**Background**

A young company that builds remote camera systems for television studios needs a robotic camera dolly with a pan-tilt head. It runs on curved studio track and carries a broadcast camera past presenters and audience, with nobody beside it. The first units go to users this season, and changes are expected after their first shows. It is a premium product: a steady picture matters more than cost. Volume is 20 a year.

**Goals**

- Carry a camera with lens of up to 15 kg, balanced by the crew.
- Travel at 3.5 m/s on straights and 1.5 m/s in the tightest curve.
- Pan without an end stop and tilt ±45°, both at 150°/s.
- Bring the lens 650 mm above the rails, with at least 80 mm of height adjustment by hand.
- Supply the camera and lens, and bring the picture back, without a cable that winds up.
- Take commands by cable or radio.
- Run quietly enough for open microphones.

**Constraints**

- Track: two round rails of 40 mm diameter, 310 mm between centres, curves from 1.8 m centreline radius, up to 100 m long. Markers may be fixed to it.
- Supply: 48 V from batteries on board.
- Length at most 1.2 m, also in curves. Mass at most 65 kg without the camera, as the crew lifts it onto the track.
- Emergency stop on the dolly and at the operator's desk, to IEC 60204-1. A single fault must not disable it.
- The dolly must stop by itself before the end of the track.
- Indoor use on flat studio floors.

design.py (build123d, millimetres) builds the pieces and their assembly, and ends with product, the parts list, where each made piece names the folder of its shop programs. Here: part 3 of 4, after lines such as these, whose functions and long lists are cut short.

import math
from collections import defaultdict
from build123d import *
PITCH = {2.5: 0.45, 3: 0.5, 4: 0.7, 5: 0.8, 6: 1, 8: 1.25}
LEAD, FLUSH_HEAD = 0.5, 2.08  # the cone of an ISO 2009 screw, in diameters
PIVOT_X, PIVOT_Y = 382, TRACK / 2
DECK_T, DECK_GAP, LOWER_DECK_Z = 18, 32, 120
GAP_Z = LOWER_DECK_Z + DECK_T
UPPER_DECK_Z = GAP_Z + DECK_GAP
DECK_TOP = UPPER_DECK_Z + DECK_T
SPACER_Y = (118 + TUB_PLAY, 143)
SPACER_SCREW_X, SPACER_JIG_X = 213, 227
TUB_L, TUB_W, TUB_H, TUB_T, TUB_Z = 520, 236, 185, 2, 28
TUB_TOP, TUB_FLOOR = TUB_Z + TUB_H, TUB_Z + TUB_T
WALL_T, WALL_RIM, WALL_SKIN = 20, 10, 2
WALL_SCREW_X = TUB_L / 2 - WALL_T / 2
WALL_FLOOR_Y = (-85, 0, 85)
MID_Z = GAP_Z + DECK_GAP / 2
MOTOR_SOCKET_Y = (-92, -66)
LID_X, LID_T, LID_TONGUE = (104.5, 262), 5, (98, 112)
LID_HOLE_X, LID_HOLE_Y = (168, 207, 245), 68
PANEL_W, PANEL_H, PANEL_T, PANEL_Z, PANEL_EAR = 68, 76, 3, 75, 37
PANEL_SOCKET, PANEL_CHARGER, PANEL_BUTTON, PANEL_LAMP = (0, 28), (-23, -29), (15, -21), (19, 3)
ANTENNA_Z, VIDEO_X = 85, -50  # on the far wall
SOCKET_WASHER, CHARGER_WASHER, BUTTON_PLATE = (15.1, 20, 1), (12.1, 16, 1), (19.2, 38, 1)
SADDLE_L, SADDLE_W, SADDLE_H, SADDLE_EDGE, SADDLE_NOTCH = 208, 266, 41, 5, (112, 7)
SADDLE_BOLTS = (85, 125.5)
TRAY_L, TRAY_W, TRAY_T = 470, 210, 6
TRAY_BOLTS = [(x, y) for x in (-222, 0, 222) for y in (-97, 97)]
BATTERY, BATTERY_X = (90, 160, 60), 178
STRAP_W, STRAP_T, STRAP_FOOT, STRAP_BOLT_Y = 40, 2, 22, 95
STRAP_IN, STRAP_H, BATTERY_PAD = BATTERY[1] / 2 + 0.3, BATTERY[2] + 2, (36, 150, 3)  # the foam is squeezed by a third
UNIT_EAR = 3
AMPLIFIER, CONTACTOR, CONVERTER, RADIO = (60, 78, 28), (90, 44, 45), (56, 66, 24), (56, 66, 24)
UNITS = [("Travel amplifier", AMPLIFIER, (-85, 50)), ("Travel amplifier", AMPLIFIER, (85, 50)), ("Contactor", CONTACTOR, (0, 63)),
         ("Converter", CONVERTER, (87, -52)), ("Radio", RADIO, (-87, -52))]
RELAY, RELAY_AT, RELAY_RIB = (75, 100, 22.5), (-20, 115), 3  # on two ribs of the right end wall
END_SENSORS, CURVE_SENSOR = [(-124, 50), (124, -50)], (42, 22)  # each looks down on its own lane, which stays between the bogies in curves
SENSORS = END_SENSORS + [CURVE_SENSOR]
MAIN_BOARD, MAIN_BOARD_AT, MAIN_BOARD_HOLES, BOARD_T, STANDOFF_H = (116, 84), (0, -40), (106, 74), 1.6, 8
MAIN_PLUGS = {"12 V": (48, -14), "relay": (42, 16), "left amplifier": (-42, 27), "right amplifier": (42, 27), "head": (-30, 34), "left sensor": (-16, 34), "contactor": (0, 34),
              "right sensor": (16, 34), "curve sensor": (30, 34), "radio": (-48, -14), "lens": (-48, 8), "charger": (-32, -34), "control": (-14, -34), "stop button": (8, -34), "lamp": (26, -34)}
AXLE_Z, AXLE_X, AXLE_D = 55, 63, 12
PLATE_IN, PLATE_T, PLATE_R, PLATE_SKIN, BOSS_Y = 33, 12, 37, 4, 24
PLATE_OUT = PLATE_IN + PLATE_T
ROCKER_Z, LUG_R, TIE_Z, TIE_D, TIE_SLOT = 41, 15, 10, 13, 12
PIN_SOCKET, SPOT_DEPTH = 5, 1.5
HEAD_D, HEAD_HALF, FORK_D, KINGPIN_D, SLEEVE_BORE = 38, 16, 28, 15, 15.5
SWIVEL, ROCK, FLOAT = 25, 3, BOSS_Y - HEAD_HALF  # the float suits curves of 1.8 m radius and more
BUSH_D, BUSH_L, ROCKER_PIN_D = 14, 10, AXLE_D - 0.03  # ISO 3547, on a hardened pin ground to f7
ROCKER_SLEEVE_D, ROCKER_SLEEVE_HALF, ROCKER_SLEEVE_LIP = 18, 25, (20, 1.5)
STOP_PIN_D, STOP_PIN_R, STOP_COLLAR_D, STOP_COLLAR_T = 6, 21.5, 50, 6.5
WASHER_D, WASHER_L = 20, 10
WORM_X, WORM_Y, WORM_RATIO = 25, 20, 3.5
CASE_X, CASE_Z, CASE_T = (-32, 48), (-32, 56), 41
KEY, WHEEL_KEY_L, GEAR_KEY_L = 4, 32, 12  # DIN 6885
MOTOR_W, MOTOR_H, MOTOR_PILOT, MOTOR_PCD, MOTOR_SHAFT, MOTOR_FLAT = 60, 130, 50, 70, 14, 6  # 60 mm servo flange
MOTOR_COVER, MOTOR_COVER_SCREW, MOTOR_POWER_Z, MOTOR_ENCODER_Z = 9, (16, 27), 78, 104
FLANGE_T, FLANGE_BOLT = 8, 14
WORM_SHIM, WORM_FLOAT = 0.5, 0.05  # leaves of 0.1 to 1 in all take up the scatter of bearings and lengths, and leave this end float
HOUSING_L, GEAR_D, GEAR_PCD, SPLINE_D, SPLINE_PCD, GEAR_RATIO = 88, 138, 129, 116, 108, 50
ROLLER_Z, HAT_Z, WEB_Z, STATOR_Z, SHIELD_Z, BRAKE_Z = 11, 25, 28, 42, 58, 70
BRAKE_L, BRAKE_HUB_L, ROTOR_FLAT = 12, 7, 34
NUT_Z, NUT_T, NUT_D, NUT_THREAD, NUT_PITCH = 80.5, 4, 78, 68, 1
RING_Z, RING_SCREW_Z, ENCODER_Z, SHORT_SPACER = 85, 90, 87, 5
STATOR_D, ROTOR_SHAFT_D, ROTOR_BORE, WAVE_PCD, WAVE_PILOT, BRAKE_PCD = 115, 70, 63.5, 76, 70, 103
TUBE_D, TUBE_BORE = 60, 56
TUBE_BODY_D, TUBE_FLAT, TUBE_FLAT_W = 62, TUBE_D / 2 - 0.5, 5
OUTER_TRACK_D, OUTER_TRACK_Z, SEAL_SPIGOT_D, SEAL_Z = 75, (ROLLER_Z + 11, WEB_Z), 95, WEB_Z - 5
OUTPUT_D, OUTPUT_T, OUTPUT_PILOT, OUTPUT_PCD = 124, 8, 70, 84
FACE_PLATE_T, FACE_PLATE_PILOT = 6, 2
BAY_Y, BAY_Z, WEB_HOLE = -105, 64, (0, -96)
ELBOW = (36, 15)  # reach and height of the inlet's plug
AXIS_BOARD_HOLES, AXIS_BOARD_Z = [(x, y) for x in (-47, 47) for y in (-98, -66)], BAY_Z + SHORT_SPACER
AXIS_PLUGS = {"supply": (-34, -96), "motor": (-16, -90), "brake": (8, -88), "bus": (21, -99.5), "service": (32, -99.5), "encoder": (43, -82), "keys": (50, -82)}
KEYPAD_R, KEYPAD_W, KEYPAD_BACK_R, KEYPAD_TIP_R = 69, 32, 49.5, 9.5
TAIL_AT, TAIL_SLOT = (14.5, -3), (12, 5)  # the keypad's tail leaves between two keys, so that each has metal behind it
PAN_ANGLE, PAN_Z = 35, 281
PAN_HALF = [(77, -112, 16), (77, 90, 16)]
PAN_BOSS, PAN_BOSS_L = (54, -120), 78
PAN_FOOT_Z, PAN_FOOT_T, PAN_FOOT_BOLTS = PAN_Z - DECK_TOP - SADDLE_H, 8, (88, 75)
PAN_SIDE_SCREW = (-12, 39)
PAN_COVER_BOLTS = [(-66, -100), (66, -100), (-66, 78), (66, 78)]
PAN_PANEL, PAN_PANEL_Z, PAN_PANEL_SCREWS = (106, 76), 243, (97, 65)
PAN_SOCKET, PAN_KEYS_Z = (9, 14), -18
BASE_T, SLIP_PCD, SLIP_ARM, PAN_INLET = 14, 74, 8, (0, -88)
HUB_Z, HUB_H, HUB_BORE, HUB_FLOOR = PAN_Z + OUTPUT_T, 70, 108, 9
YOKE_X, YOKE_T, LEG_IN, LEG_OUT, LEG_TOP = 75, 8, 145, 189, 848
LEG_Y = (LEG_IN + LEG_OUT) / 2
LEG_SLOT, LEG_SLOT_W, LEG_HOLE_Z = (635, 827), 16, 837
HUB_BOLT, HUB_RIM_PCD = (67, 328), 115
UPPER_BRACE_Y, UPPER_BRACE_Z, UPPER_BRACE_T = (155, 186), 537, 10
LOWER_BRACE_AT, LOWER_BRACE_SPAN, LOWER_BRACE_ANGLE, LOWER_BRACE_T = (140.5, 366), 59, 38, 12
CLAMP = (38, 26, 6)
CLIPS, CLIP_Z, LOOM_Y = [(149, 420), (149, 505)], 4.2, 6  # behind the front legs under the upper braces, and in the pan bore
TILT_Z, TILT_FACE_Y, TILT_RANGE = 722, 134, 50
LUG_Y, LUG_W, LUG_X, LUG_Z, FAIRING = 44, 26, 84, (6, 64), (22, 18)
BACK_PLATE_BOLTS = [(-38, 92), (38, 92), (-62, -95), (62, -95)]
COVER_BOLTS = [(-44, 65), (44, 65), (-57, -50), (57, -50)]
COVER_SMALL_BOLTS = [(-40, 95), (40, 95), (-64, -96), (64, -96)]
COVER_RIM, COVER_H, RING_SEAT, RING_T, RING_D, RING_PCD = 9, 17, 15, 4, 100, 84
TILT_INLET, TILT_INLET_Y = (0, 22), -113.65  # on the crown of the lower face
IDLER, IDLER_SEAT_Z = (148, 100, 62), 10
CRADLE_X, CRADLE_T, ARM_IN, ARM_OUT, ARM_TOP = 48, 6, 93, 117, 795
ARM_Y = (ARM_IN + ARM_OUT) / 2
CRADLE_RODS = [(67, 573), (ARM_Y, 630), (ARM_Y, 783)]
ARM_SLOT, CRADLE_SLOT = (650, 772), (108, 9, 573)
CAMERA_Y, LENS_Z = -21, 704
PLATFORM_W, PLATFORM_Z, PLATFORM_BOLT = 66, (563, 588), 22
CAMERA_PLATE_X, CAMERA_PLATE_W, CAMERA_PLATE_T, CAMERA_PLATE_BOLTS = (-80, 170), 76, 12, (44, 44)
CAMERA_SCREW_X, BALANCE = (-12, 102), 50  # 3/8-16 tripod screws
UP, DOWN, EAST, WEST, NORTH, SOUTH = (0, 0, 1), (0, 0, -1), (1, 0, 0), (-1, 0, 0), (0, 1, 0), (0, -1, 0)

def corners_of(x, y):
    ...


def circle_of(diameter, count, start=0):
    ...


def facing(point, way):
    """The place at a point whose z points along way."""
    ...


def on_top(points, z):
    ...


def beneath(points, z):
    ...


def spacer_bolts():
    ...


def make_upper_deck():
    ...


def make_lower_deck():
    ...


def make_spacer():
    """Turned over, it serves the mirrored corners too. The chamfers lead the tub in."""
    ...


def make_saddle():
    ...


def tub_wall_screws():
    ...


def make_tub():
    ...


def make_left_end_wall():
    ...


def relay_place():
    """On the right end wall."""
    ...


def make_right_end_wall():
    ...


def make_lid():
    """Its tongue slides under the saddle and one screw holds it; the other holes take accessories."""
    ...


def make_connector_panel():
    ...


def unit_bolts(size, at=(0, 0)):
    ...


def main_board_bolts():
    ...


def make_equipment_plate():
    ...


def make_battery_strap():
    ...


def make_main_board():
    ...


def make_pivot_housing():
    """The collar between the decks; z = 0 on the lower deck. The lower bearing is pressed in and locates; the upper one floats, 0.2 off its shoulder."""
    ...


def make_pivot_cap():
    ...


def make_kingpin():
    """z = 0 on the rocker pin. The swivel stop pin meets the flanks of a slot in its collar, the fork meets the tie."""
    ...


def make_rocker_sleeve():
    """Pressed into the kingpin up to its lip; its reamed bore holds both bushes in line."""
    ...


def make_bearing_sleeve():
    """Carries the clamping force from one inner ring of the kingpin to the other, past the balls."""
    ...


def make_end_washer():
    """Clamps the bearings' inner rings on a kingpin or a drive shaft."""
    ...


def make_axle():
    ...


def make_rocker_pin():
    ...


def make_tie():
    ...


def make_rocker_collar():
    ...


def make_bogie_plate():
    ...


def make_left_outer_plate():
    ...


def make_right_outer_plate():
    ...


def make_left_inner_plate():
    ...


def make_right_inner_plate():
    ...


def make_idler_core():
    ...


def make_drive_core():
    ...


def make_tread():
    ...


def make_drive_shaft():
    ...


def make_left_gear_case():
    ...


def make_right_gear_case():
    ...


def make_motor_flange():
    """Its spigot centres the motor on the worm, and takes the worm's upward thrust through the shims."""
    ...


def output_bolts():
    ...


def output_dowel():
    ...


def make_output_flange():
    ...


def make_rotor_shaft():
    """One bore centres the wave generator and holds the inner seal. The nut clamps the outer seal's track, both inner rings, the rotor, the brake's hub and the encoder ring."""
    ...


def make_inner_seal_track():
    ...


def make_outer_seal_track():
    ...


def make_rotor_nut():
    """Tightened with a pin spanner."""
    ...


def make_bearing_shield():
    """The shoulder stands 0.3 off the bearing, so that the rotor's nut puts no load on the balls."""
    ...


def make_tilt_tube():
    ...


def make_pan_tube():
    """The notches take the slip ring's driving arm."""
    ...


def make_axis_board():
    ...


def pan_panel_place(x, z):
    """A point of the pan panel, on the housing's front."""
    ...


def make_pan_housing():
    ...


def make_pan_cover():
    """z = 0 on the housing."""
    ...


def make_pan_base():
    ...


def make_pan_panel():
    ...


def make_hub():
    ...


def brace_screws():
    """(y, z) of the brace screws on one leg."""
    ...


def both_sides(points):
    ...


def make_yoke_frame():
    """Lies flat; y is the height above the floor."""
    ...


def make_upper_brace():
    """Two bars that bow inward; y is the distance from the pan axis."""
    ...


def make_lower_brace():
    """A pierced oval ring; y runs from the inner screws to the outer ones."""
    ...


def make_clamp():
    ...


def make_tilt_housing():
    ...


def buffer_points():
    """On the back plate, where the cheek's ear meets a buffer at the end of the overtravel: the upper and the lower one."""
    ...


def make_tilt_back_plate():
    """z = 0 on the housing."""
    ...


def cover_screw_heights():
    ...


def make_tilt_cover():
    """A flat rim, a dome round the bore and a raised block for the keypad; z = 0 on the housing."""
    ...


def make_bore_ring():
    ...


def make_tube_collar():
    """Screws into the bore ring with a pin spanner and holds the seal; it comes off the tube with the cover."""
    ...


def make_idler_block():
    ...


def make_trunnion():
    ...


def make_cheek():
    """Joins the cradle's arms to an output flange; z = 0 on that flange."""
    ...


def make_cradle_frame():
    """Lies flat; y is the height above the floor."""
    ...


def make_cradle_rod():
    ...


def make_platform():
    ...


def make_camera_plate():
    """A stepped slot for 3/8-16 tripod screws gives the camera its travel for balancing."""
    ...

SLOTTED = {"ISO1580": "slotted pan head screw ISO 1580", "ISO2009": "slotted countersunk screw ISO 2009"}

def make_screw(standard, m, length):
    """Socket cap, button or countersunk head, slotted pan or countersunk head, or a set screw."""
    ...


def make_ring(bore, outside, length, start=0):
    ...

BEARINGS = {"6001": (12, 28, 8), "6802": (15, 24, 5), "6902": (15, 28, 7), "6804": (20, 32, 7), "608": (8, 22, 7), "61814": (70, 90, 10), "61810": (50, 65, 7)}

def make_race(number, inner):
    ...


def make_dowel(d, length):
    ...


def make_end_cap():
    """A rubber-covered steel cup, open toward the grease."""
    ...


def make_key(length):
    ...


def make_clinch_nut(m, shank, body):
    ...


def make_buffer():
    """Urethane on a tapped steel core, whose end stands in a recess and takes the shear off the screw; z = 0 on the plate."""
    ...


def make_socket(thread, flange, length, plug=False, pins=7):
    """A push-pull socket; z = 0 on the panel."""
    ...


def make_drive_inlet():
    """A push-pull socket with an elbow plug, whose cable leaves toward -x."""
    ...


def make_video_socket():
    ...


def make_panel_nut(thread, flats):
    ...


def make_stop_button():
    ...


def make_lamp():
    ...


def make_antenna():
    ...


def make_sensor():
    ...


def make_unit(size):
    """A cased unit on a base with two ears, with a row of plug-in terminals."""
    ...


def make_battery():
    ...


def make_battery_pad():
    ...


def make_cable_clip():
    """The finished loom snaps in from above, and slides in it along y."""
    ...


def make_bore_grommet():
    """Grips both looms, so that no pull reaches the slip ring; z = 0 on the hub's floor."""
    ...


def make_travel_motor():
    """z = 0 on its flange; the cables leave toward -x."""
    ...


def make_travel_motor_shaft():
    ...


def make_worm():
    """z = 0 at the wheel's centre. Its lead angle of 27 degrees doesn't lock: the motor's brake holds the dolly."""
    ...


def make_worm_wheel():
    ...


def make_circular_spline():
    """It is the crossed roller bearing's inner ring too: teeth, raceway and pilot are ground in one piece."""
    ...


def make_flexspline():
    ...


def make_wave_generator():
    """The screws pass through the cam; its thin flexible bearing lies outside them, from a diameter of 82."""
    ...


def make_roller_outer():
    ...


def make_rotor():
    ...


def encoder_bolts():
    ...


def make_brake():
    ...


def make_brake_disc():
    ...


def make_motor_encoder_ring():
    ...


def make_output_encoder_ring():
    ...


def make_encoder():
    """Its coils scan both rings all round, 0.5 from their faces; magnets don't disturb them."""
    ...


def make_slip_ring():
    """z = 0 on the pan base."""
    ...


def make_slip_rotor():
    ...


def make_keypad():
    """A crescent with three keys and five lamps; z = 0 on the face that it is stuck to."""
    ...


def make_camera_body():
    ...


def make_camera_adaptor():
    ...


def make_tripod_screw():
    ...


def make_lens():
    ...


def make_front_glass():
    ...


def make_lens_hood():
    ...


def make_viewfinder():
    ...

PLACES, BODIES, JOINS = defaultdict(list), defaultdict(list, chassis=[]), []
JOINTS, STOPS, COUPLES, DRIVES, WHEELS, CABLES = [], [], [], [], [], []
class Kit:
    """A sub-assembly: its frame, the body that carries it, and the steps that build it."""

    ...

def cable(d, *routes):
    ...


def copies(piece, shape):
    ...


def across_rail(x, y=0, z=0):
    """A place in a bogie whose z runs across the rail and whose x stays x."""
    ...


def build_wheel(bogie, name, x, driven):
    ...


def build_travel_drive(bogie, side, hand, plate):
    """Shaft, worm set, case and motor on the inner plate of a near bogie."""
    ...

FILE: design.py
def build_bogie(dolly, sx, sy, housing, stop_pin):
    side, near = "Left" if sx < 0 else "Right", sy < 0
    name = f"{'near' if near else 'far'} {side.lower()}"
    bogie, pivot = Kit(name, Pos(sx * PIVOT_X, sy * PIVOT_Y, AXLE_Z), f"{name} bogie"), f"{name} pivot"
    back = bogie.put(f"{side} inner plate" if near else "Bogie plate", facing((0, PLATE_OUT, 0), SOUTH))
    if near:
        build_travel_drive(bogie, side, sx, back)
    for end, x in (("outer", sx * AXLE_X), ("inner", -sx * AXLE_X)):
        bogie.take(build_wheel(bogie, f"{name} {end} wheel", x, near and end == "outer"), SOUTH, 80)
    bogie.put("Rocker pin", across_rail(0, 0, ROCKER_Z), SOUTH, 90)
    king = Kit(f"{name} kingpin", bogie.frame * Pos(0, 0, ROCKER_Z), pivot)
    kingpin = king.put("Kingpin")
    sleeve = king.put("Rocker sleeve", across_rail(0), NORTH, 55, join=(kingpin, "press"))
    for s in (-1, 1):
        king.put("Rocker bush", facing((0, s * (ROCKER_SLEEVE_HALF - BUSH_L), 0), (0, s, 0)), (0, s, 0), 20, join=(sleeve, "press"))
        if near:
            king.put("Rocker collar", facing((0, s * HEAD_HALF, 0), (0, s, 0)), (0, s, 0), 20)
    bogie.take(king, SOUTH, 80)
    tie = bogie.put("Tie", across_rail(0, 0, TIE_Z), SOUTH, 80)
    cover = Kit(f"{name} front plate", bogie.frame, bogie.body)
    front = cover.put(f"{side} outer plate" if near else "Bogie plate", Plane((0, -PLATE_OUT, 0), WEST, NORTH).location)
    if near:
        cover.bearing("6001", across_rail(sx * AXLE_X, -BOSS_Y - 8), NORTH, front, f"{name} outer wheel")
        bogie.take(cover, SOUTH, 30)
        bogie.put("End washer", facing((sx * AXLE_X, -BOSS_Y - 8, 0), SOUTH), SOUTH, 20, f"{name} outer wheel")
        bogie.fasten("Countersunk screw M6x20", [facing((sx * AXLE_X, -BOSS_Y - 8 - WASHER_L, 0), SOUTH)], f"{name} outer wheel")
    else:
        bogie.step([front], SOUTH, 30)
    axles = [-sx * AXLE_X] + ([] if near else [sx * AXLE_X])
    bogie.fasten("Tie washer", [facing((0, s * PLATE_OUT, TIE_Z), (0, s, 0)) for s in (-1, 1)])
    bogie.fasten("Button screw M8x25", [facing((x, s * y, z), (0, s, 0)) for s in (-1, 1)
                                        for x, y, z in [(0, PLATE_OUT + 2, TIE_Z)] + [(x, PLATE_OUT - SPOT_DEPTH, 0) for x in axles]])
    bogie.fasten("Button screw M8x16", [facing((0, s * (PLATE_OUT - SPOT_DEPTH), ROCKER_Z), (0, s, 0)) for s in (-1, 1)])

    at = Pos(sx * PIVOT_X, sy * PIVOT_Y, 0)
    dolly.bearing("6902", at * Pos(0, 0, LOWER_DECK_Z), DOWN, housing, pivot)
    dolly.put("Bearing sleeve", at * Pos(0, 0, LOWER_DECK_Z + BEARINGS["6902"][2]), travel=80, body=pivot)
    dolly.bearing("6802", at * Pos(0, 0, DECK_TOP - BEARINGS["6802"][2]), UP, housing, pivot, floats=True)
    dolly.take(bogie, DOWN, 80)
    dolly.put("End washer", at * Pos(0, 0, DECK_TOP), body=pivot)
    dolly.fasten("Countersunk screw M6x20", [at * Pos(0, 0, DECK_TOP + WASHER_L)], pivot)
    dolly.put("Pivot cap", at * Pos(0, 0, DECK_TOP) * Rot(0, 0, -60 if sx < 0 else -25))
    bogie.joint(f"{name} swivel", "chassis", pivot, (0, 0, ROCKER_Z), UP, range=[-SWIVEL, SWIVEL])
    STOPS.extend({"joint": f"{name} swivel", "at": s * SWIVEL, "between": [kingpin, stop_pin]} for s in (-1, 1))
    rock = f"{name} rock"
    if near:
        bogie.joint(rock, pivot, bogie.body, (0, 0, ROCKER_Z), NORTH, range=[-ROCK, ROCK], holds_by="load")
    else:
        bogie.joint(rock, pivot, bogie.body, (0, 0, ROCKER_Z), NORTH, "turn-slide", range={"turn": [-ROCK, ROCK], "slide": [-FLOAT, FLOAT]}, holds_by="load")
        STOPS.extend({"joint": f"{rock}.slide", "at": s * FLOAT, "between": [plate, kingpin]} for s, plate in ((-1, back), (1, front)))
    STOPS.extend({"joint": rock if near else f"{rock}.turn", "at": s * ROCK, "between": [tie, kingpin]} for s in (-1, 1))
    if near:
        x, y, z = sx * (AXLE_X + WORM_X - MOTOR_W / 2), PLATE_OUT + WORM_Y, CASE_Z[1] + FLANGE_T
        plug = TUB_L / 2 + 46
        cable(6, bogie.route((x - sx * 3, y, z + MOTOR_ENCODER_Z), (x - sx * 12, y, z + MOTOR_ENCODER_Z - 1), (x - sx * 28, y, z + 80), (x - sx * 28, y + 4, z + 34), (x - sx * 48, y + 16, z + 10)),
              dolly.route((sx * (plug + 36), MOTOR_SOCKET_Y[1] - 2, MID_Z - 6), (sx * (plug + 16), MOTOR_SOCKET_Y[1], MID_Z), (sx * plug, MOTOR_SOCKET_Y[1], MID_Z)))
        cable(7, bogie.route((x - sx * 7, y, z + MOTOR_POWER_Z - 10), (x - sx * 7, y, z + 56), (x - sx * 9, y, z + 24), (x - sx * 36, y - 2, z + 2), (x - sx * 64, y - 2, z + 12)),
              dolly.route((sx * (plug + 36), MOTOR_SOCKET_Y[0], MID_Z - 6), (sx * (plug + 16), MOTOR_SOCKET_Y[0], MID_Z), (sx * plug, MOTOR_SOCKET_Y[0], MID_Z)))


def panel_part(kit, piece, nut, place, thickness, washer=None):
    """A socket or button from outside, on an insulating washer if it has one; its nut from inside."""
    lift = SOCKET_WASHER[2] if washer else 0
    if washer:
        kit.fasten(washer, [place], travel=10)
    kit.fasten(piece, [place * Pos(0, 0, lift)], travel=35)
    kit.fasten(nut, [place * facing((0, 0, -thickness), DOWN)], travel=28)


def end_wall_place(side):
    return Plane((side * TUB_L / 2, 0, TUB_FLOOR), (0, -side, 0), (-side, 0, 0)).location


def build_tub():
    tray = Kit("equipment", Pos(0, 0, TUB_FLOOR + TRAY_T), "chassis")
    tray.put("Equipment plate", Pos(0, 0, -TRAY_T))
    tray.fasten("End sensor", on_top(END_SENSORS, 0))
    tray.fasten("Curve sensor", on_top([CURVE_SENSOR], 0))
    tray.fasten("Nut M12", on_top(SENSORS, 0), travel=35)
    for piece, size, at in UNITS:
        tray.put(piece, Pos(*at))
        tray.fasten("Cap screw M4x8", on_top(unit_bolts(size, at), UNIT_EAR))
    tray.fasten("Board spacer", on_top(main_board_bolts(), 0))
    tray.put("Main board", Pos(*MAIN_BOARD_AT, STANDOFF_H))
    tray.fasten("Cap screw M3x14", on_top(main_board_bolts(), STANDOFF_H + BOARD_T))
    for turn in (0, 180):
        tray.put("Battery", Rot(0, 0, turn) * Pos(-BATTERY_X, 0))
        strap = Kit(f"strap {turn}", tray.frame * Rot(0, 0, turn) * Pos(-BATTERY_X, 0), "chassis")
        hoop = strap.put("Battery strap")
        strap.put("Battery pad", Pos(0, 0, STRAP_H), DOWN, 70, join=(hoop, "glue"))
        tray.take(strap, UP, 90)
    tray.fasten("Button screw M4x6", on_top(corners_of(BATTERY_X, STRAP_BOLT_Y), STRAP_T))

    tub, inside = Kit("tub", Pos(), "chassis"), TUB_W / 2 - TUB_T
    sheet = tub.put("Tub", Pos(0, 0, TUB_Z))
    nuts = tub.fasten("Clinch nut M4", [facing((x, y, MID_Z), (0, -math.copysign(1, y), 0)) for x, y in corners_of(SPACER_SCREW_X, inside)])
    nuts += tub.fasten("Clinch nut M3", [facing((x, -inside, PANEL_Z + z), NORTH) for x, z in corners_of(PANEL_EAR, PANEL_EAR)])
    JOINS.extend([nut, sheet, "press"] for nut in nuts)
    tub.take(tray, UP, 200)
    tub.fasten("Button screw M4x8", beneath(TRAY_BOLTS, TUB_Z))
    for piece, x in (("Antenna", 0), ("Video socket", VIDEO_X)):
        panel_part(tub, piece, "Nut M12", facing((x, TUB_W / 2, ANTENNA_Z), NORTH), TUB_T)
    tub.put("Left end wall", end_wall_place(-1), WEST)
    wall = Kit("right end wall", end_wall_place(1), "chassis")
    wall.put("Right end wall")
    wall.put("Safety relay", relay_place())
    wall.fasten("Cap screw M4x8", [relay_place() * p for p in on_top(unit_bolts(RELAY), UNIT_EAR)])
    tub.take(wall, EAST, 50)
    tub.fasten("Button screw M4x10", beneath([(s * WALL_SCREW_X, y) for s in (-1, 1) for y in WALL_FLOOR_Y], TUB_Z))
    tub.fasten("Countersunk screw M3x8", [Pos(0, 0, TUB_Z) * place for place in tub_wall_screws()])
    return tub


def build_chassis(dolly):
    dolly.put("Upper deck", Pos(0, 0, UPPER_DECK_Z))
    dolly.put("Saddle", Pos(0, 0, DECK_TOP))
    dolly.fasten("Button screw M5x30", beneath(corners_of(*SADDLE_BOLTS), UPPER_DECK_Z))
    housings = [dolly.put("Pivot housing", Pos(x, y, GAP_Z), DOWN) for x, y in corners_of(PIVOT_X, PIVOT_Y)]
    for turn in ((0, 0, 0), (180, 0, 0), (0, 180, 0), (0, 0, 180)):
        dolly.put("Spacer", Location((0, 0, MID_Z), turn), DOWN)
    lower = dolly.put("Lower deck", Pos(0, 0, LOWER_DECK_Z), DOWN)
    dolly.fasten("Cap screw M6x55", beneath(spacer_bolts(), LOWER_DECK_Z + 6.5))
    pins = [dolly.put("Stop pin", Pos(x, y, LOWER_DECK_Z - 7.5), DOWN, join=(lower, "press")) for x, y in corners_of(PIVOT_X, PIVOT_Y - STOP_PIN_R)]
    dolly.take(build_tub(), DOWN, 110)
    dolly.fasten("Countersunk screw M4x30", [facing((x, y, MID_Z), (0, math.copysign(1, y), 0)) for x, y in corners_of(SPACER_SCREW_X, SPACER_Y[1])])
    for s in (-1, 1):
        for piece, y in zip(("Motor connector", "Encoder connector"), MOTOR_SOCKET_Y):
            panel_part(dolly, piece, "Nut M15", facing((s * TUB_L / 2, y, MID_Z), (s, 0, 0)), WALL_SKIN)
    panel = Kit("connector panel", facing((0, -TUB_W / 2, PANEL_Z), SOUTH), "chassis")
    plate = panel.put("Connector panel")
    panel_part(panel, "Control socket", "Nut M15", Pos(*PANEL_SOCKET, PANEL_T), PANEL_T, "Socket washer")
    panel_part(panel, "Charging socket", "Nut M12", Pos(*PANEL_CHARGER, PANEL_T), PANEL_T, "Charger washer")
    panel_part(panel, "Stop button", "Nut M19", Pos(*PANEL_BUTTON, PANEL_T), PANEL_T, "Button plate")
    panel.put("Lamp", Pos(*PANEL_LAMP, -1), DOWN, join=(plate, "glue"))
    dolly.take(panel, SOUTH, 40)
    dolly.fasten("Countersunk screw M3x8", [panel.frame * place for place in on_top(corners_of(PANEL_EAR, PANEL_EAR), PANEL_T)])
    for (sx, sy), housing, pin in zip(corners_of(1, 1), housings, pins):
        build_bogie(dolly, sx, sy, housing, pin)

def build_drive(axis, frame, fixed, moving, turned=0, **joint):
    """The hollow drive of the pan or tilt axis, without its covers; its output side stands turned by an angle."""
    name, rotor, out = axis.lower(), f"{axis.lower()} rotor", Rot(0, 0, turned)
    drive = Kit(f"{name} drive", frame, fixed)
    housing = drive.put(f"{axis} housing")
    inner = drive.bearing("61814", Pos(0, 0, WEB_Z), DOWN, housing, rotor, travel=45)
    drive.put("Shaft seal 75", Pos(0, 0, SEAL_Z), DOWN, join=(housing, "press"))
    spindle = Kit(f"{name} rotor shaft", frame, rotor)
    shaft = spindle.put("Rotor shaft")
    spindle.put("Outer seal track", travel=70, join=(shaft, "glue"))
    spindle.put("Shaft seal 62", Pos(0, 0, ROLLER_Z + 2), DOWN, join=(shaft, "press"))
    drive.take(spindle, DOWN, 90)
    JOINS.append([inner, shaft, "press"])
    spline = drive.copy("Circular spline", out, moving)
    drive.step([drive.copy("Flexspline", Pos()), drive.copy("Output bearing outer", Pos()), spline], DOWN, 40)
    drive.fasten("Cap screw M4x25", beneath(circle_of(GEAR_PCD, 8, 22.5), ROLLER_Z))
    wave = drive.put("Wave generator", way=DOWN, body=rotor)
    drive.fasten("Cap screw M3x14", beneath(circle_of(WAVE_PCD, 6), 3.5), rotor)
    output = Kit(f"{name} output", frame * out, moving)
    flange = output.put("Output flange")
    pipe = Kit(f"{name} tube", output.frame, moving)
    nose = pipe.put(f"{axis} tube")
    pipe.put("Inner seal track", way=DOWN, join=(nose, "glue"))
    output.take(pipe, UP, 40)
    JOINS.append([nose, flange, "glue"])
    output.put("Dowel 5x12", Pos(*output_dowel()[0], -OUTPUT_T - 5), DOWN, join=(flange, "press"))
    drive.take(output, DOWN, 130)
    drive.fasten("Cap screw M4x12", [out * p for p in beneath(circle_of(SPLINE_PCD, 8), 4.2 - OUTPUT_T)], moving)
    motor = [drive.put("Stator", travel=80, join=(housing, "glue")), drive.put("Rotor", travel=80, body=rotor, join=(shaft, "glue"))]
    shield = drive.put("Bearing shield", travel=60)
    drive.fasten("Cap screw M4x12", on_top(circle_of(GEAR_PCD, 4, 45), SHIELD_Z + 5))
    drive.bearing("61814", Pos(0, 0, BRAKE_Z - 10), UP, shield, rotor, travel=60)
    drive.step([drive.copy("Brake", Pos()), drive.copy("Brake disc", Pos(), rotor)], UP, 50)
    drive.fasten("Cap screw M3x20", on_top(circle_of(BRAKE_PCD, 3, 90), BRAKE_Z + BRAKE_L))
    drive.put("Motor encoder ring", body=rotor)
    drive.put("Rotor nut", Pos(0, 0, NUT_Z), body=rotor)
    drive.put("Output encoder ring", out, body=moving)
    drive.fasten("Set screw M3x4", [out * facing((TUBE_FLAT + 4, 0, RING_SCREW_Z), EAST)], moving)
    drive.fasten("Short spacer", on_top(encoder_bolts(), BRAKE_Z + BRAKE_L) + on_top(AXIS_BOARD_HOLES, BAY_Z), travel=30)
    drive.put("Encoder")
    drive.fasten("Button screw M3x12", on_top(encoder_bolts(), ENCODER_Z + BOARD_T))
    drive.put("Axis board", Pos(0, 0, AXIS_BOARD_Z))  # its sockets face the open end, and are plugged just before the cover goes on
    drive.fasten("Cap screw M3x14", on_top(AXIS_BOARD_HOLES, AXIS_BOARD_Z + BOARD_T), travel=30)
    drive.joint(name, fixed, moving, (0, 0, 0), DOWN, **joint)
    drive.joint(rotor, fixed, rotor, (0, 0, 0), DOWN)
    COUPLES.append({"follows": rotor, "drive": name, "ratio": GEAR_RATIO + 1, "between": [wave, spline], "unit": True})
    # 1,530 rpm gives 180 degrees a second, with 38 V of back EMF. There the gear drags 0.65 N m unloaded, the two seals 0.2 and the bearings 0.02.
    # Rated (1.45 - 0.87) x 51 x 0.85 at 6 A; peak (2.4 - 0.87) x 51 x 0.85 at the board's 10 A.
    # The rotor train acts as 3 kg m2 and the loaded head as 0.7: full speed comes after 0.18 s and 16 degrees.
    DRIVES.append({"joint": name, "by": motor, "rated": 25, "peak": 66, "speed": 180, "brake": True})
    cable(2.2, drive.route((0, -STATOR_D / 2, 52), (0, -84, 52), (-3, -97, 56), (-5, -100.5, 68), (-5, -100.5, 84), (-9, -97, 93), (*AXIS_PLUGS["motor"], 87)))  # motor
    cable(2, drive.route((6, -56, BRAKE_Z + 8), (7, -66, BRAKE_Z + 13), (8, -80, 88), (*AXIS_PLUGS["brake"], 79)))  # brake
    cable(1, drive.route((14, -51.5, ENCODER_Z + 3.5), (16, -66, ENCODER_Z + 3.5), (36, -80, 86), (*AXIS_PLUGS["encoder"], 75)))  # encoder
    return drive, housing


def build_pan(dolly):
    drive, _ = build_drive("Pan", Location((0, 0, PAN_Z), (0, 180, 0)), "chassis", "yoke", -PAN_ANGLE)
    drive.fasten("Button screw M4x6", [facing((PAN_HALF[0][0], *PAN_SIDE_SCREW), EAST)])
    drive.put("Pan cover", Rot(0, 180, 0), DOWN)
    drive.fasten("Button screw M5x16", beneath(PAN_COVER_BOLTS, -FACE_PLATE_T))
    panel = Kit("pan panel", facing((0, PAN_BOSS[1], PAN_PANEL_Z), SOUTH), "chassis")
    plate = panel.put("Pan panel")
    panel_part(panel, "Service socket", "Nut M15", Pos(*PAN_SOCKET, PANEL_T), PANEL_T, "Socket washer")
    panel.put("Keypad", Pos(0, PAN_KEYS_Z, PANEL_T), join=(plate, "glue"))
    drive.take(panel, SOUTH, 30)
    drive.fasten("Countersunk screw M3x8", [pan_panel_place(*p) * Pos(0, 0, PANEL_T) for p in corners_of(PAN_PANEL_SCREWS[0] / 2, PAN_PANEL_SCREWS[1] / 2)])
    base, foot = Kit("pan base", drive.frame, "chassis"), Pos(0, 0, HOUSING_L + BASE_T)
    base.put("Pan base", Pos(0, 0, HOUSING_L))
    base.put("Drive inlet", foot * Pos(*PAN_INLET))
    drive.take(base, UP, 40)
    drive.fasten("Cap screw M4x16", on_top(PAN_COVER_BOLTS, HOUSING_L + BASE_T - 6))
    drive.step([drive.copy("Slip ring", foot), drive.copy("Slip ring rotor", foot * Rot(0, 0, -PAN_ANGLE), "yoke")], UP, 30)
    drive.fasten("Cap screw M4x10", on_top(circle_of(SLIP_PCD, 3, 90), HOUSING_L + BASE_T + 4))
    dolly.take(drive, UP, 130)
    dolly.fasten("Cap screw M6x20", on_top(corners_of(*PAN_FOOT_BOLTS), DECK_TOP + SADDLE_H + PAN_FOOT_T))
    for turn, way in ((0, EAST), (180, WEST)):
        dolly.put("Lid", Rot(0, 0, turn) * Pos(0, 0, TUB_TOP), way, 20)
        dolly.fasten("Countersunk screw M4x12", [Rot(0, 0, turn) * Pos(LID_HOLE_X[-1], -LID_HOLE_Y, TUB_TOP + LID_T)])
    return drive


def frame_place(x):
    """A yoke or cradle frame, standing across the head with its first face at x."""
    return Plane((x, 0, 0), NORTH, EAST).location


def frame_screws(x, points):
    return [facing((s * x, y, z), (s, 0, 0)) for s in (-1, 1) for y, z in points]


def build_yoke(head):
    hub = head.put("Hub", Pos(0, 0, HUB_Z))
    head.fasten("Cap screw M5x16", on_top(output_bolts(), HUB_Z + HUB_FLOOR))
    head.put("Bore grommet", Pos(0, 0, HUB_Z + HUB_FLOOR), travel=70, join=(hub, "press"))
    head.put("Yoke frame", frame_place(YOKE_X), EAST)
    for turn in (0, 180):
        head.put("Upper brace", Rot(0, 0, turn) * Pos(0, 0, UPPER_BRACE_Z), WEST)
        head.put("Lower brace", Rot(0, 0, turn) * Pos(0, *LOWER_BRACE_AT) * Rot(-LOWER_BRACE_ANGLE, 0, 0), WEST)
    front = head.put("Yoke frame", frame_place(-YOKE_X - YOKE_T), WEST)
    head.fasten("Button screw M8x20", frame_screws(YOKE_X + YOKE_T, both_sides([HUB_BOLT])))
    head.fasten("Slotted screw M5x20", frame_screws(YOKE_X + YOKE_T, both_sides(brace_screws())))
    JOINS.extend([clip, front, "glue"] for clip in head.fasten("Cable clip", [facing((-YOKE_X, y, z), EAST) for y, z in both_sides(CLIPS)], travel=10))
    return front


def build_tilt(head, front):
    drive, housing = build_drive("Tilt", head.frame * facing((0, -TILT_FACE_Y, TILT_Z), SOUTH), "carriage", "cheeks", range=[-TILT_RANGE, TILT_RANGE])
    stops = Kit("tilt stops", drive.frame * Rot(0, 180, 0), "carriage")
    stops.put("Tilt back plate")
    stops.fasten("Tilt buffer", on_top(buffer_points(), FACE_PLATE_T))
    stops.fasten("Button screw M8x12", beneath(buffer_points(), 0))
    drive.take(stops, DOWN, 40)
    drive.fasten("Countersunk screw M4x12", beneath(BACK_PLATE_BOLTS, -FACE_PLATE_T))
    drive.put("Drive inlet", facing((TILT_INLET[0], TILT_INLET_Y, TILT_INLET[1]), SOUTH), SOUTH)
    lid = Kit("tilt cover", drive.frame, "carriage")
    cover = lid.put("Tilt cover", Pos(0, 0, HOUSING_L))
    lid.put("Keypad", Pos(0, -KEYPAD_R, HOUSING_L + COVER_H), join=(cover, "glue"))
    drive.take(lid, UP, 40)
    for point, z in zip(COVER_BOLTS, cover_screw_heights()):
        drive.fasten("Countersunk screw M4x16" if z == COVER_RIM else "Countersunk screw M4x25", on_top([point], HOUSING_L + z))
    for piece, points in (("Black screw M3x12", COVER_SMALL_BOLTS[:2]), ("Cap screw M3x12", COVER_SMALL_BOLTS[2:])):
        drive.fasten(piece, on_top(points, HOUSING_L + 5))
    drive.put("Shaft seal 60", Pos(0, 0, HOUSING_L + COVER_H - 10), join=(cover, "press"))
    drive.put("Bore ring", Pos(0, 0, HOUSING_L + RING_SEAT))
    drive.fasten("Black countersunk screw M3x10", on_top(circle_of(RING_PCD, 8), HOUSING_L + RING_SEAT + RING_T))
    drive.put("Tube collar", Pos(0, 0, HOUSING_L + RING_SEAT))

    idler = Kit("idler", head.frame * facing((0, TILT_FACE_Y, TILT_Z), NORTH), "carriage")
    block = idler.put("Idler block")
    inner = idler.bearing("61810", Pos(0, 0, IDLER_SEAT_Z - 7), DOWN, block, "cheeks")
    trunnion = idler.put("Trunnion", way=DOWN, body="cheeks", join=(inner, "press"))
    idler.put("Dowel 5x12", Pos(*output_dowel()[0], -OUTPUT_T - 5), DOWN, body="cheeks", join=(trunnion, "press"))
    for kit in (idler, drive):
        kit.put("Cheek", Location((0, 0, -OUTPUT_T), (0, 180, 0)), DOWN, body="cheeks")
        kit.fasten("Cap screw M5x16", beneath(output_bolts(), -OUTPUT_T - HUB_FLOOR), "cheeks", 45)

    cradle, face = Kit("cradle", head.frame, "cradle"), CRADLE_X + CRADLE_T
    cradle.put("Cradle frame", frame_place(CRADLE_X))
    for y, z in both_sides(CRADLE_RODS):
        cradle.put("Cradle rod", facing((0, y, z), EAST), WEST)
    cradle.put("Platform", Pos(0, CAMERA_Y, PLATFORM_Z[0]), WEST)
    arms = cradle.put("Cradle frame", Rot(0, 0, 180) * frame_place(CRADLE_X), WEST)
    cradle.fasten("Slotted countersunk screw M5x16", frame_screws(face, both_sides(CRADLE_RODS)))
    bolts = [(CAMERA_Y + s * PLATFORM_BOLT, CRADLE_SLOT[2]) for s in (-1, 1)]
    cradle.fasten("Washer M8", frame_screws(face, bolts))
    cradle.fasten("Button screw M8x20", frame_screws(face + 1.6, bolts))
    plate = Pos(0, CAMERA_Y, PLATFORM_Z[1])
    cradle.put("Camera plate", plate)
    cradle.fasten("Countersunk screw M5x20", [plate * p for p in on_top(corners_of(CAMERA_PLATE_BOLTS[0] / 2, CAMERA_PLATE_BOLTS[1] / 2), CAMERA_PLATE_T)])
    cradle.take(drive, SOUTH, 50)
    cradle.take(idler, NORTH, 50)
    cheeks = both_sides([(ARM_Y, TILT_Z)])
    clamps = cradle.fasten("Clamp", [p * Rot(0, 0, 90) for p in frame_screws(face, cheeks)], "cheeks")
    screws = cradle.fasten("Countersunk screw M6x25", frame_screws(face + CLAMP[2], cheeks), "cheeks")
    travel = [TILT_Z + 3 - ARM_SLOT[1], TILT_Z - 3 - ARM_SLOT[0]]
    cradle.joint("cradle height", "cheeks", "cradle", (0, -ARM_Y, TILT_Z), UP, "slide", range=travel, holds_by=[clamps[0], arms])
    STOPS.extend({"joint": "cradle height", "at": at, "between": [arms, screws[0]]} for at in travel)

    head.take(cradle, UP, 320)
    legs = [(-LEG_Y, TILT_Z - LUG_Y), (-LEG_Y, TILT_Z + LUG_Y), (LEG_Y, TILT_Z)]
    clamps = head.fasten("Clamp", frame_screws(YOKE_X + YOKE_T, legs), "carriage")
    screws = head.fasten("Countersunk screw M6x25", frame_screws(YOKE_X + YOKE_T + CLAMP[2], legs), "carriage")
    head.step([head.copy(piece, Pos(0, CAMERA_Y, LENS_Z), "cradle") for piece in ("Camera adaptor", "Camera body", "Lens", "Front glass", "Lens hood", "Viewfinder")], UP, 280)
    head.fasten("Tripod screw", [plate * p for p in beneath([(x, 0) for x in CAMERA_SCREW_X], 7)], "cradle", 50)
    travel = [LEG_SLOT[0] + 3 - legs[0][1], LEG_SLOT[1] - 3 - legs[1][1]]
    head.joint("tilt height", "yoke", "carriage", (0, -LEG_Y, TILT_Z), UP, "slide", range=travel, holds_by=[clamps[0], front])
    STOPS.extend({"joint": "tilt height", "at": at, "between": [screw, front]} for at, screw in zip(travel, screws))
    return drive


def lay_cables(dolly, head, pan, tilt):
    floor = TUB_FLOOR + TRAY_T
    board = floor + STANDOFF_H + BOARD_T + 6
    terminals = [(at[0], at[1] + 6 - size[1] / 2, floor + size[2] + 9) for _, size, at in UNITS]
    left_amplifier, right_amplifier, contactor, converter, radio = terminals

    def jumper(d, start, end, above=0):
        """An arch from one terminal to another, bent no tighter than three diameters."""
        spring, half = max(start[2], end[2], above) + 2, math.dist(start[:2], end[:2]) / 2
        rise = min(half, math.sqrt(3.5 * d * half))
        shares = [((1 - math.cos(k * math.pi / 6)) / 2, math.sin(k * math.pi / 6)) for k in range(7)]
        cable(d, dolly.route(start, *((start[0] + f * (end[0] - start[0]), start[1] + f * (end[1] - start[1]), spring + rise * up) for f, up in shares), end))

    def beside(point, by):
        return point[0] + by, point[1], point[2]

    def on_main(plug, into=0):
        return MAIN_BOARD_AT[0] + MAIN_PLUGS[plug][0], MAIN_BOARD_AT[1] + MAIN_PLUGS[plug][1], board - into

    for s, side, amplifier in ((-1, "left", left_amplifier), (1, "right", right_amplifier)):
        jumper(9, (s * (BATTERY_X - 34), 0, floor + BATTERY[2] + 14), beside(contactor, s * 34))
        jumper(8, beside(contactor, s * 24), beside(amplifier, -s * 12))
        jumper(4, on_main(f"{side} amplifier"), beside(amplifier, -s * 20))
        jumper(3, (*END_SENSORS[s > 0], floor + 32), on_main(f"{side} sensor"))
        for d, y, by in zip((7, 6), MOTOR_SOCKET_Y, (2, 14)):
            start = beside(amplifier, s * by)
            cable(d, dolly.route(start, (*start[:2], start[2] + 24), (s * (106 + by), y / 4, 134), (s * 160, y + 12, MID_Z - 2), (s * 210, y, MID_Z), (s * (TUB_L / 2 - 16), y, MID_Z)))
    jumper(5, beside(contactor, 16), beside(converter, 16))
    jumper(3, beside(converter, -18), on_main("12 V"))
    jumper(4, on_main("radio"), beside(radio, 10))
    jumper(2, on_main("contactor"), beside(contactor, -8))
    jumper(3, (*CURVE_SENSOR, floor + 32), on_main("curve sensor"))
    (x, y, z), end = (end_wall_place(1) * relay_place() * Pos(0, 6 - RELAY[1] / 2, RELAY[2] + 9)).position, on_main("relay")
    cable(5, dolly.route((x, y, z), (x - 20, y, z - 1), (150, y - 2, 128), (95, y - 4, 112), (end[0] + 12, end[1], 96), (*end[:2], end[2] + 20), end))
    back, front = TUB_W / 2 - 14, -TUB_W / 2 - PANEL_T
    start = beside(radio, -10)
    cable(3, dolly.route(start, (*start[:2], start[2] + 12), (-100, -30, 100), (-70, 70, 112), (-12, 78, 104), (0, back - 12, ANTENNA_Z + 3), (0, back, ANTENNA_Z)))
    for d, (x, z), depth, end in ((3, PANEL_SOCKET, 15, on_main("control")), (2, PANEL_BUTTON, 27, on_main("stop button")), (2, PANEL_LAMP, 4, on_main("lamp", into=5.5)),
                                  (2, PANEL_CHARGER, 13, on_main("charger"))):
        y, z = front + depth, PANEL_Z + z
        cable(d, dolly.route((x, y, z), (x, y + 4, z + 1), (x, y + 10, max(z, board) + 12), ((x + end[0]) / 2, (y + end[1]) / 2 + 6, max(z, end[2]) + 20), (*end[:2], end[2] + 6), end))
    x, y, z, end = PANEL_CHARGER[0], front + 13, PANEL_Z + PANEL_CHARGER[1], beside(contactor, -15)
    cable(5, dolly.route((x, y, z), (x, y + 13, z + 7), (x - 3, y + 20, z + 28), (-34, -56, 104), (-32, 4, 114), (-20, 36, 110), end))
    x, y, z = PANEL_BUTTON[0], front + 27, PANEL_Z + PANEL_BUTTON[1]
    for s in (-1, 1):
        pack = (s * (BATTERY_X - 34), -5, floor + BATTERY[2] + 14)
        cable(2, dolly.route((x, y, z), (x + s, y + 4, z + 2), (x + s * 4, y + 8, z + 24), (x + s * 24, y + 22, 104), (s * 110, -22, 122), (*pack[:2], pack[2] + 6), pack))
    end = beside(contactor, 29)
    cable(2, dolly.route((x, y, z), (x, y + 4, z + 2), (x + 1, y + 8, z + 24), (x + 8, y + 30, 100), (end[0] + 4, 14, 112), (*end[:2], end[2] + 8), end))

    foot = HOUSING_L + BASE_T
    x, y, z = ELBOW[0], PAN_INLET[1], PAN_Z - foot - ELBOW[1]
    start, inlet = beside(contactor, 8), [(x + 40, y + 14, z - 2), (x + 16, y, z), (x, y, z)]
    cable(6, dolly.route(start, (*start[:2], start[2] + 16), (26, 38, 134), (62, 8, 152), (x + 46, y + 44, z - 4), *inlet))
    cable(3, dolly.route(on_main("head"), (-30, -6, board + 18), (0, -30, 100), (56, -44, 132), *inlet))
    start, ring = beside(converter, -9), PAN_Z - foot - 56
    cable(6, dolly.route(contactor, (*contactor[:2], ring - 10), (0, contactor[1] - 7, ring + 6), (0, 23, ring + 13)))
    cable(5, dolly.route(start, (*start[:2], start[2] + 12), (56, -50, 108), (22, -12, 98), (8, 0, ring - 12), (8, 0, ring)))
    cable(3, dolly.route(on_main("head"), (-30, -6, board + 20), (-8, 0, ring - 20), (-8, 0, ring)))
    cable(3, dolly.route(on_main("lens"), (-48, -32, board + 20), (0, -8, ring - 20), (0, -8, ring)))
    cable(3, dolly.route((0, 8, ring), (-2, 10, ring - 12), (-22, 22, 104), (VIDEO_X - 2, 56, 102), (VIDEO_X, back - 18, ANTENNA_Z + 3), (VIDEO_X, back, ANTENNA_Z)))

    # In the drives the leads are single cores, side by side; those from below come up through the board's notch
    def through_notch(x, plug):
        return (x, BAY_Y + 5, 62), (x, BAY_Y + 5, 80), ((x + plug[0]) / 2, (BAY_Y + 5 + plug[1]) / 2, plug[2] + 7), plug

    supply, bus, service, keys = [(*AXIS_PLUGS[name], z) for name, z in (("supply", 87), ("bus", 79), ("service", 79), ("keys", 75))]
    x, y = PAN_INLET
    cable(2.2, pan.route((x, y, foot - 16), (x - 5, y - 6, 80), (-14, -99, 84), (-25, -99, 93), supply))
    cable(1.2, pan.route((x, y, foot - 16), (x + 6, y - 6, 82), (15, -98, 86), bus))
    socket = PAN_Z - PAN_PANEL_Z - PAN_SOCKET[1]
    cable(1.2, pan.route((-PAN_SOCKET[0], -108, socket), (-PAN_SOCKET[0], -99, socket + 1), (0, -96, 34), (2, -97, 44), *through_notch(3, service)))
    x, z = -TAIL_AT[0], PAN_Z - PAN_PANEL_Z - PAN_KEYS_Z - TAIL_AT[1]
    cable(1, pan.route((x, PAN_BOSS[1] - PANEL_T, z), (x, BAY_Y - 2, z), (x + 6, BAY_Y + 3, z - 1), *through_notch(0, keys)))
    x, y = TAIL_AT[0], TAIL_AT[1] - KEYPAD_R
    cable(1, tilt.route((x, y, HOUSING_L + COVER_H), (x, y - 1, HOUSING_L + 12), (x + 7, y - 9, HOUSING_L + 8), (40, -86, HOUSING_L + 2), keys))
    x, z = TILT_INLET
    for d, aside, plug in ((2.2, -1.5, supply), (1.2, 3, bus)):
        cable(d, tilt.route((x + aside, TILT_INLET_Y + 16, z), (x + aside, -88, z + 6), (aside, -95, 38), (aside, -97, 46), *through_notch(aside, plug)))

    def up_the_leg(s):
        """A loop in the hub feeds the cable through the clips when the tilt axis is raised."""
        behind, (lower, upper) = CLIP_Z - YOKE_X, CLIPS
        loop = [(0, LOOM_Y, PAN_Z - foot + 14), (0, LOOM_Y, 292), (0, LOOM_Y, 300), (4, 5, 312), (16, 4, 322), (32, 11, 326), (38, 25, 329), (32, 40, 332), (16, 48, 334), (0, 50, 334),
                (-20, 62, 337), (-40, 84, 341), (-66, 108, 351)]
        leg = [(124, 364), (131.5, 371), (138.5, 380.5), (148, 402), lower, upper, (146.5, UPPER_BRACE_Z - UPPER_BRACE_T)]
        return head.route(*((x, s * y, z) for x, y, z in loop), *((behind, s * y, z) for y, z in leg))

    y = TILT_INLET_Y - ELBOW[1]
    cable(6, up_the_leg(-1), tilt.route((x - ELBOW[0] - 6, y, z - 2), (x - ELBOW[0], y, z)))
    cable(6, up_the_leg(1), head.route((-69, 150, 601), (-61, 168, 632), (-36, 190, 658), (-11, 202, 678), (-1, 201, 699), (0, 185, TILT_Z - 6), body="carriage"),
          head.route((0, 150, TILT_Z), (0, 100, TILT_Z), body="cheeks"),
          head.route((14, 72, TILT_Z - 10), (50, 66, TILT_Z - 42), (100, 72, TILT_Z - 52), (140, 76, TILT_Z - 30), (150, 60, TILT_Z - 8), (150, CAMERA_Y + 54, TILT_Z - 6), body="cradle"))
    cable(4, head.route((0, 110, TILT_Z), (0, 100, TILT_Z), body="cheeks"),  # lens control
          head.route((-6, 76, TILT_Z - 8), (-22, 66, LENS_Z - 22), (-50, 58, LENS_Z - 28), (-72, 46, LENS_Z - 8), (-93, CAMERA_Y + 54, LENS_Z), body="cradle"))
    cable(4, head.route((-62, 20, LENS_Z + 28), (-74, 20, LENS_Z + 44), (-88, 20, LENS_Z + 46), (-98, 20, LENS_Z + 32), body="cradle"))  # the lens's own lead
    cable(4, head.route((-126, 53, 820), (-134, 60, 826), (-142, 60, 843), (-123, 60, 859), (-100, 60, 838), (-83, 60, 810), (-72, 46, 784), (-62, 22, 768), body="cradle"))  # viewfinder


def made(name, finish, material="aluminium 6061-T6", **more):
    return name, {"folder": name.lower().replace(" ", "_"), "material": material, "finish": finish, **more}


def bought(name, what, finish=None, grams=None, material=None, **more):
    known = {"finish": finish, "grams": grams, "material": material, **more}
    return name, {"bought": what, **{key: value for key, value in known.items() if value is not None}}


def thread(male, d, pitch, start, end, at=(0, 0)):
    return {"male": male, "d": d, "pitch": pitch, "from": [*at, start], "to": [*at, end]}


SCREW_KINDS = {"Cap": "ISO4762", "Black": "ISO4762", "Button": "ISO7380", "Countersunk": "ISO10642", "Black countersunk": "ISO10642", "Slotted": "ISO1580",
               "Slotted countersunk": "ISO2009", "Set": "ISO4026"}


def screw_size(name):
    kind, _, size = name.partition(" screw M")
    return SCREW_KINDS[kind], *map(int, size.split("x"))


def screws(name):
    return copies(name, make_screw(*screw_size(name)))


def screw_piece(name):
    standard, m, length = screw_size(name)
    if standard in SLOTTED:
        start = (1 - FLUSH_HEAD) * m / 2 if standard == "ISO2009" else 0
        return bought(name, f"{SLOTTED[standard]} M{m}x{length} A2", "stainless steel", material="stainless steel 304", threads=[thread(True, m, PITCH[m], start, -length)])
    return bought(name, f"{standard} M{m}x{length}", "blackened steel" if name.startswith("Black") or (standard, m) == ("ISO4762", 6) else "stainless steel")


if __name__ == "__main__":
    dolly = Kit("dolly", Pos(), "chassis")
    build_chassis(dolly)
    pan = build_pan(dolly)
    head = Kit("head", Rot(0, 0, PAN_ANGLE), "yoke")
    head.steps = dolly.steps
    lay_cables(dolly, head, pan, build_tilt(head, build_yoke(head)))

    assembly = Compound(children=[
        *copies("Upper deck", make_upper_deck()),  # Upper deck
        *copies("Saddle", make_saddle()),  # Saddle
        *copies("Pivot housing", make_pivot_housing()),  # Pivot housing
        *copies("Spacer", make_spacer()),  # Spacer
        *copies("Lower deck", make_lower_deck()),  # Lower deck
        *copies("Stop pin", make_dowel(STOP_PIN_D, 24)),  # Stop pin
        *copies("Equipment plate", make_equipment_plate()),  # Equipment plate
        *copies("End sensor", make_sensor()),  # End sensor
        *copies("Curve sensor", make_sensor()),  # Curve sensor
        *copies("Nut M12", make_panel_nut(12, 14)),  # Nut M12
        *copies("Travel amplifier", make_unit(AMPLIFIER)),  # Travel amplifier
        *copies("Contactor", make_unit(CONTACTOR)),  # Contactor
        *copies("Converter", make_unit(CONVERTER)),  # Converter
        *copies("Radio", make_unit(RADIO)),  # Radio
        *copies("Safety relay", make_unit(RELAY)),  # Safety relay
        *copies("Board spacer", make_ring(3.2, 6, STANDOFF_H)),  # Board spacer
        *copies("Main board", make_main_board()),  # Main board
        *copies("Battery", make_battery()),  # Battery
        *copies("Battery strap", make_battery_strap()),  # Battery strap
        *copies("Battery pad", make_battery_pad()),  # Battery pad
        *copies("Tub", make_tub()),  # Tub
        *copies("Clinch nut M4", make_clinch_nut(4, 5.4, 7.9)),  # Clinch nut M4
        *copies("Clinch nut M3", make_clinch_nut(3, 4.2, 6.3)),  # Clinch nut M3
        *copies("Antenna", make_antenna()),  # Antenna
        *copies("Video socket", make_video_socket()),  # Video socket
        *copies("Left end wall", make_left_end_wall()),  # Left end wall
        *copies("Right end wall", make_right_end_wall()),  # Right end wall
        *copies("Motor connector", make_socket(15, 18, 16, plug=True)),  # Motor connector
        *copies("Nut M15", make_panel_nut(15, 17)),  # Nut M15
        *copies("Encoder connector", make_socket(15, 18, 16, plug=True)),  # Encoder connector
        *copies("Connector panel", make_connector_panel()),  # Connector panel
        *copies("Socket washer", make_ring(*SOCKET_WASHER)),  # Socket washer
        *copies("Control socket", make_socket(15, 18, 16, pins=10)),  # Control socket
        *copies("Service socket", make_socket(15, 18, 16)),  # Service socket
        *copies("Charger washer", make_ring(*CHARGER_WASHER)),  # Charger washer
        *copies("Charging socket", make_socket(12, 14, 14)),  # Charging socket
        *copies("Button plate", make_ring(*BUTTON_PLATE)),  # Button plate
        *copies("Stop button", make_stop_button()),  # Stop button
        *copies("Nut M19", make_panel_nut(19, 22)),  # Nut M19
        *copies("Lamp", make_lamp()),  # Lamp
        *copies("Left inner plate", make_left_inner_plate()),  # Left inner plate
        *copies("Bearing 6001 outer", make_race("6001", inner=False)),  # Bearing 6001 outer
        *copies("Bearing 6001 inner", make_race("6001", inner=True)),  # Bearing 6001 inner
        *copies("Shaft seal 16", make_ring(16, 22, 4)),  # Shaft seal 16
        *copies("Drive shaft", make_drive_shaft()),  # Drive shaft
        *copies("Wheel key", make_key(WHEEL_KEY_L)),  # Wheel key
        *copies("Gear key", make_key(GEAR_KEY_L)),  # Gear key
        *copies("Worm wheel", make_worm_wheel()),  # Worm wheel
        *copies("Gear washer", make_ring(5.5, 18, 2)),  # Gear washer
        *copies("Dowel 4x16", make_dowel(4, 16)),  # Dowel 4x16
        *copies("Left gear case", make_left_gear_case()),  # Left gear case
        *copies("Bearing 608 outer", make_race("608", inner=False)),  # Bearing 608 outer
        *copies("Bearing 608 inner", make_race("608", inner=True)),  # Bearing 608 inner
        *copies("Worm", make_worm()),  # Worm
        *copies("Bearing 6804 outer", make_race("6804", inner=False)),  # Bearing 6804 outer
        *copies("Bearing 6804 inner", make_race("6804", inner=True)),  # Bearing 6804 inner
        *copies("End cap", make_end_cap()),  # End cap
        *copies("Worm shim", make_ring(27, 31.8, WORM_SHIM)),  # Worm shim
        *copies("Motor flange", make_motor_flange()),  # Motor flange
        *copies("Travel motor", make_travel_motor()),  # Travel motor
        *copies("Travel motor shaft", make_travel_motor_shaft()),  # Travel motor shaft
        *copies("Drive core", make_drive_core()),  # Drive core
        *copies("Tread", make_tread()),  # Tread
        *copies("Idler core", make_idler_core()),  # Idler core
        *copies("Axle", make_axle()),  # Axle
        *copies("Rocker pin", make_rocker_pin()),  # Rocker pin
        *copies("Rocker collar", make_rocker_collar()),  # Rocker collar
        *copies("Kingpin", make_kingpin()),  # Kingpin
        *copies("Rocker bush", make_ring(AXLE_D, BUSH_D, BUSH_L)),  # Rocker bush
        *copies("Rocker sleeve", make_rocker_sleeve()),  # Rocker sleeve
        *copies("Tie", make_tie()),  # Tie
        *copies("Left outer plate", make_left_outer_plate()),  # Left outer plate
        *copies("End washer", make_end_washer()),  # End washer
        *copies("Tie washer", make_ring(8.4, 20, 2)),  # Tie washer
        *copies("Bearing 6902 outer", make_race("6902", inner=False)),  # Bearing 6902 outer
        *copies("Bearing 6902 inner", make_race("6902", inner=True)),  # Bearing 6902 inner
        *copies("Bearing 6802 outer", make_race("6802", inner=False)),  # Bearing 6802 outer
        *copies("Bearing 6802 inner", make_race("6802", inner=True)),  # Bearing 6802 inner
        *copies("Bearing sleeve", make_bearing_sleeve()),  # Bearing sleeve
        *copies("Pivot cap", make_pivot_cap()),  # Pivot cap
        *copies("Bogie plate", make_bogie_plate()),  # Bogie plate
        *copies("Right inner plate", make_right_inner_plate()),  # Right inner plate
        *copies("Right gear case", make_right_gear_case()),  # Right gear case
        *copies("Right outer plate", make_right_outer_plate()),  # Right outer plate
        *copies("Pan housing", make_pan_housing()),  # Pan housing
        *copies("Bearing 61814 outer", make_race("61814", inner=False)),  # Bearing 61814 outer
        *copies("Bearing 61814 inner", make_race("61814", inner=True)),  # Bearing 61814 inner
        *copies("Rotor shaft", make_rotor_shaft()),  # Rotor shaft
        *copies("Shaft seal 62", make_ring(TUBE_BODY_D, WAVE_PILOT, 4)),  # Shaft seal 62
        *copies("Shaft seal 75", make_ring(OUTER_TRACK_D, BEARINGS["61814"][1], 4)),  # Shaft seal 75
        *copies("Inner seal track", make_inner_seal_track()),  # Inner seal track
        *copies("Outer seal track", make_outer_seal_track()),  # Outer seal track
        *copies("Flexspline", make_flexspline()),  # Flexspline
        *copies("Output bearing outer", make_roller_outer()),  # Output bearing outer
        *copies("Wave generator", make_wave_generator()),  # Wave generator
        *copies("Circular spline", make_circular_spline()),  # Circular spline
        *copies("Output flange", make_output_flange()),  # Output flange
        *copies("Pan tube", make_pan_tube()),  # Pan tube
        *copies("Dowel 5x12", make_dowel(5, 12)),  # Dowel 5x12
        *copies("Stator", make_ring(84, STATOR_D - 0.04, 14, STATOR_Z)),  # Stator
        *copies("Rotor", make_rotor()),  # Rotor
        *copies("Bearing shield", make_bearing_shield()),  # Bearing shield
        *copies("Brake", make_brake()),  # Brake
        *copies("Brake disc", make_brake_disc()),  # Brake disc
        *copies("Motor encoder ring", make_motor_encoder_ring()),  # Motor encoder ring
        *copies("Rotor nut", make_rotor_nut()),  # Rotor nut
        *copies("Output encoder ring", make_output_encoder_ring()),  # Output encoder ring
        *copies("Short spacer", make_ring(3.2, 6, SHORT_SPACER)),  # Short spacer
        *copies("Encoder", make_encoder()),  # Encoder
        *copies("Axis board", make_axis_board()),  # Axis board
        *copies("Pan cover", make_pan_cover()),  # Pan cover
        *copies("Pan base", make_pan_base()),  # Pan base
        *copies("Drive inlet", make_drive_inlet()),  # Drive inlet
        *copies("Slip ring", make_slip_ring()),  # Slip ring
        *copies("Slip ring rotor", make_slip_rotor()),  # Slip ring rotor
        *copies("Pan panel", make_pan_panel()),  # Pan panel
        *copies("Keypad", make_keypad()),  # Keypad
        *copies("Lid", make_lid()),  # Lid
        *copies("Hub", make_hub()),  # Hub
        *copies("Bore grommet", make_bore_grommet()),  # Bore grommet
        *copies("Yoke frame", make_yoke_frame()),  # Yoke frame

        *copies("Upper brace", make_upper_brace()),  # Upper brace
        *copies("Lower brace", make_lower_brace()),  # Lower brace
        *copies("Cable clip", make_cable_clip()),  # Cable clip
        *copies("Tilt housing", make_tilt_housing()),  # Tilt housing
        *copies("Tilt tube", make_tilt_tube()),  # Tilt tube
        *copies("Tilt back plate", make_tilt_back_plate()),  # Tilt back plate
        *copies("Tilt buffer", make_buffer()),  # Tilt buffer
        *copies("Tilt cover", make_tilt_cover()),  # Tilt cover
        *copies("Shaft seal 60", make_ring(TUBE_D, 70, 7)),  # Shaft seal 60
        *copies("Bore ring", make_bore_ring()),  # Bore ring
        *copies("Tube collar", make_tube_collar()),  # Tube collar
        *copies("Idler block", make_idler_block()),  # Idler block
        *copies("Bearing 61810 outer", make_race("61810", inner=False)),  # Bearing 61810 outer
        *copies("Bearing 61810 inner", make_race("61810", inner=True)),  # Bearing 61810 inner
        *copies("Trunnion", make_trunnion()),  # Trunnion
        *copies("Cheek", make_cheek()),  # Cheek
        *copies("Cradle frame", make_cradle_frame()),  # Cradle frame
        *copies("Cradle rod", make_cradle_rod()),  # Cradle rod
        *copies("Platform", make_platform()),  # Platform
        *copies("Washer M8", make_ring(8.4, 16, 1.6)),  # Washer M8
        *copies("Camera plate", make_camera_plate()),  # Camera plate
        *copies("Clamp", make_clamp()),  # Clamp
        *copies("Camera adaptor", make_camera_adaptor()),  # Camera adaptor
        *copies("Camera body", make_camera_body()),  # Camera body
        *copies("Lens", make_lens()),  # Lens
        *copies("Front glass", make_front_glass()),  # Front glass
        *copies("Lens hood", make_lens_hood()),  # Lens hood
        *copies("Viewfinder", make_viewfinder()),  # Viewfinder
        *copies("Tripod screw", make_tripod_screw()),  # Tripod screw
        *screws("Black countersunk screw M3x10"),  # Black countersunk screw M3x10
        *screws("Black screw M3x12"),  # Black screw M3x12
        *screws("Button screw M3x12"),  # Button screw M3x12
        *screws("Button screw M4x10"),  # Button screw M4x10
        *screws("Button screw M4x6"),  # Button screw M4x6
        *screws("Button screw M4x8"),  # Button screw M4x8
        *screws("Button screw M5x16"),  # Button screw M5x16
        *screws("Button screw M5x30"),  # Button screw M5x30
        *screws("Button screw M8x12"),  # Button screw M8x12
        *screws("Button screw M8x16"),  # Button screw M8x16
        *screws("Button screw M8x20"),  # Button screw M8x20
        *screws("Button screw M8x25"),  # Button screw M8x25
        *screws("Cap screw M3x12"),  # Cap screw M3x12
        *screws("Cap screw M3x14"),  # Cap screw M3x14
        *screws("Cap screw M3x20"),  # Cap screw M3x20
        *screws("Cap screw M4x10"),  # Cap screw M4x10
        *screws("Cap screw M4x12"),  # Cap screw M4x12
        *screws("Cap screw M4x16"),  # Cap screw M4x16
        *screws("Cap screw M4x25"),  # Cap screw M4x25
        *screws("Cap screw M4x45"),  # Cap screw M4x45
        *screws("Cap screw M4x8"),  # Cap screw M4x8
        *screws("Cap screw M5x10"),  # Cap screw M5x10
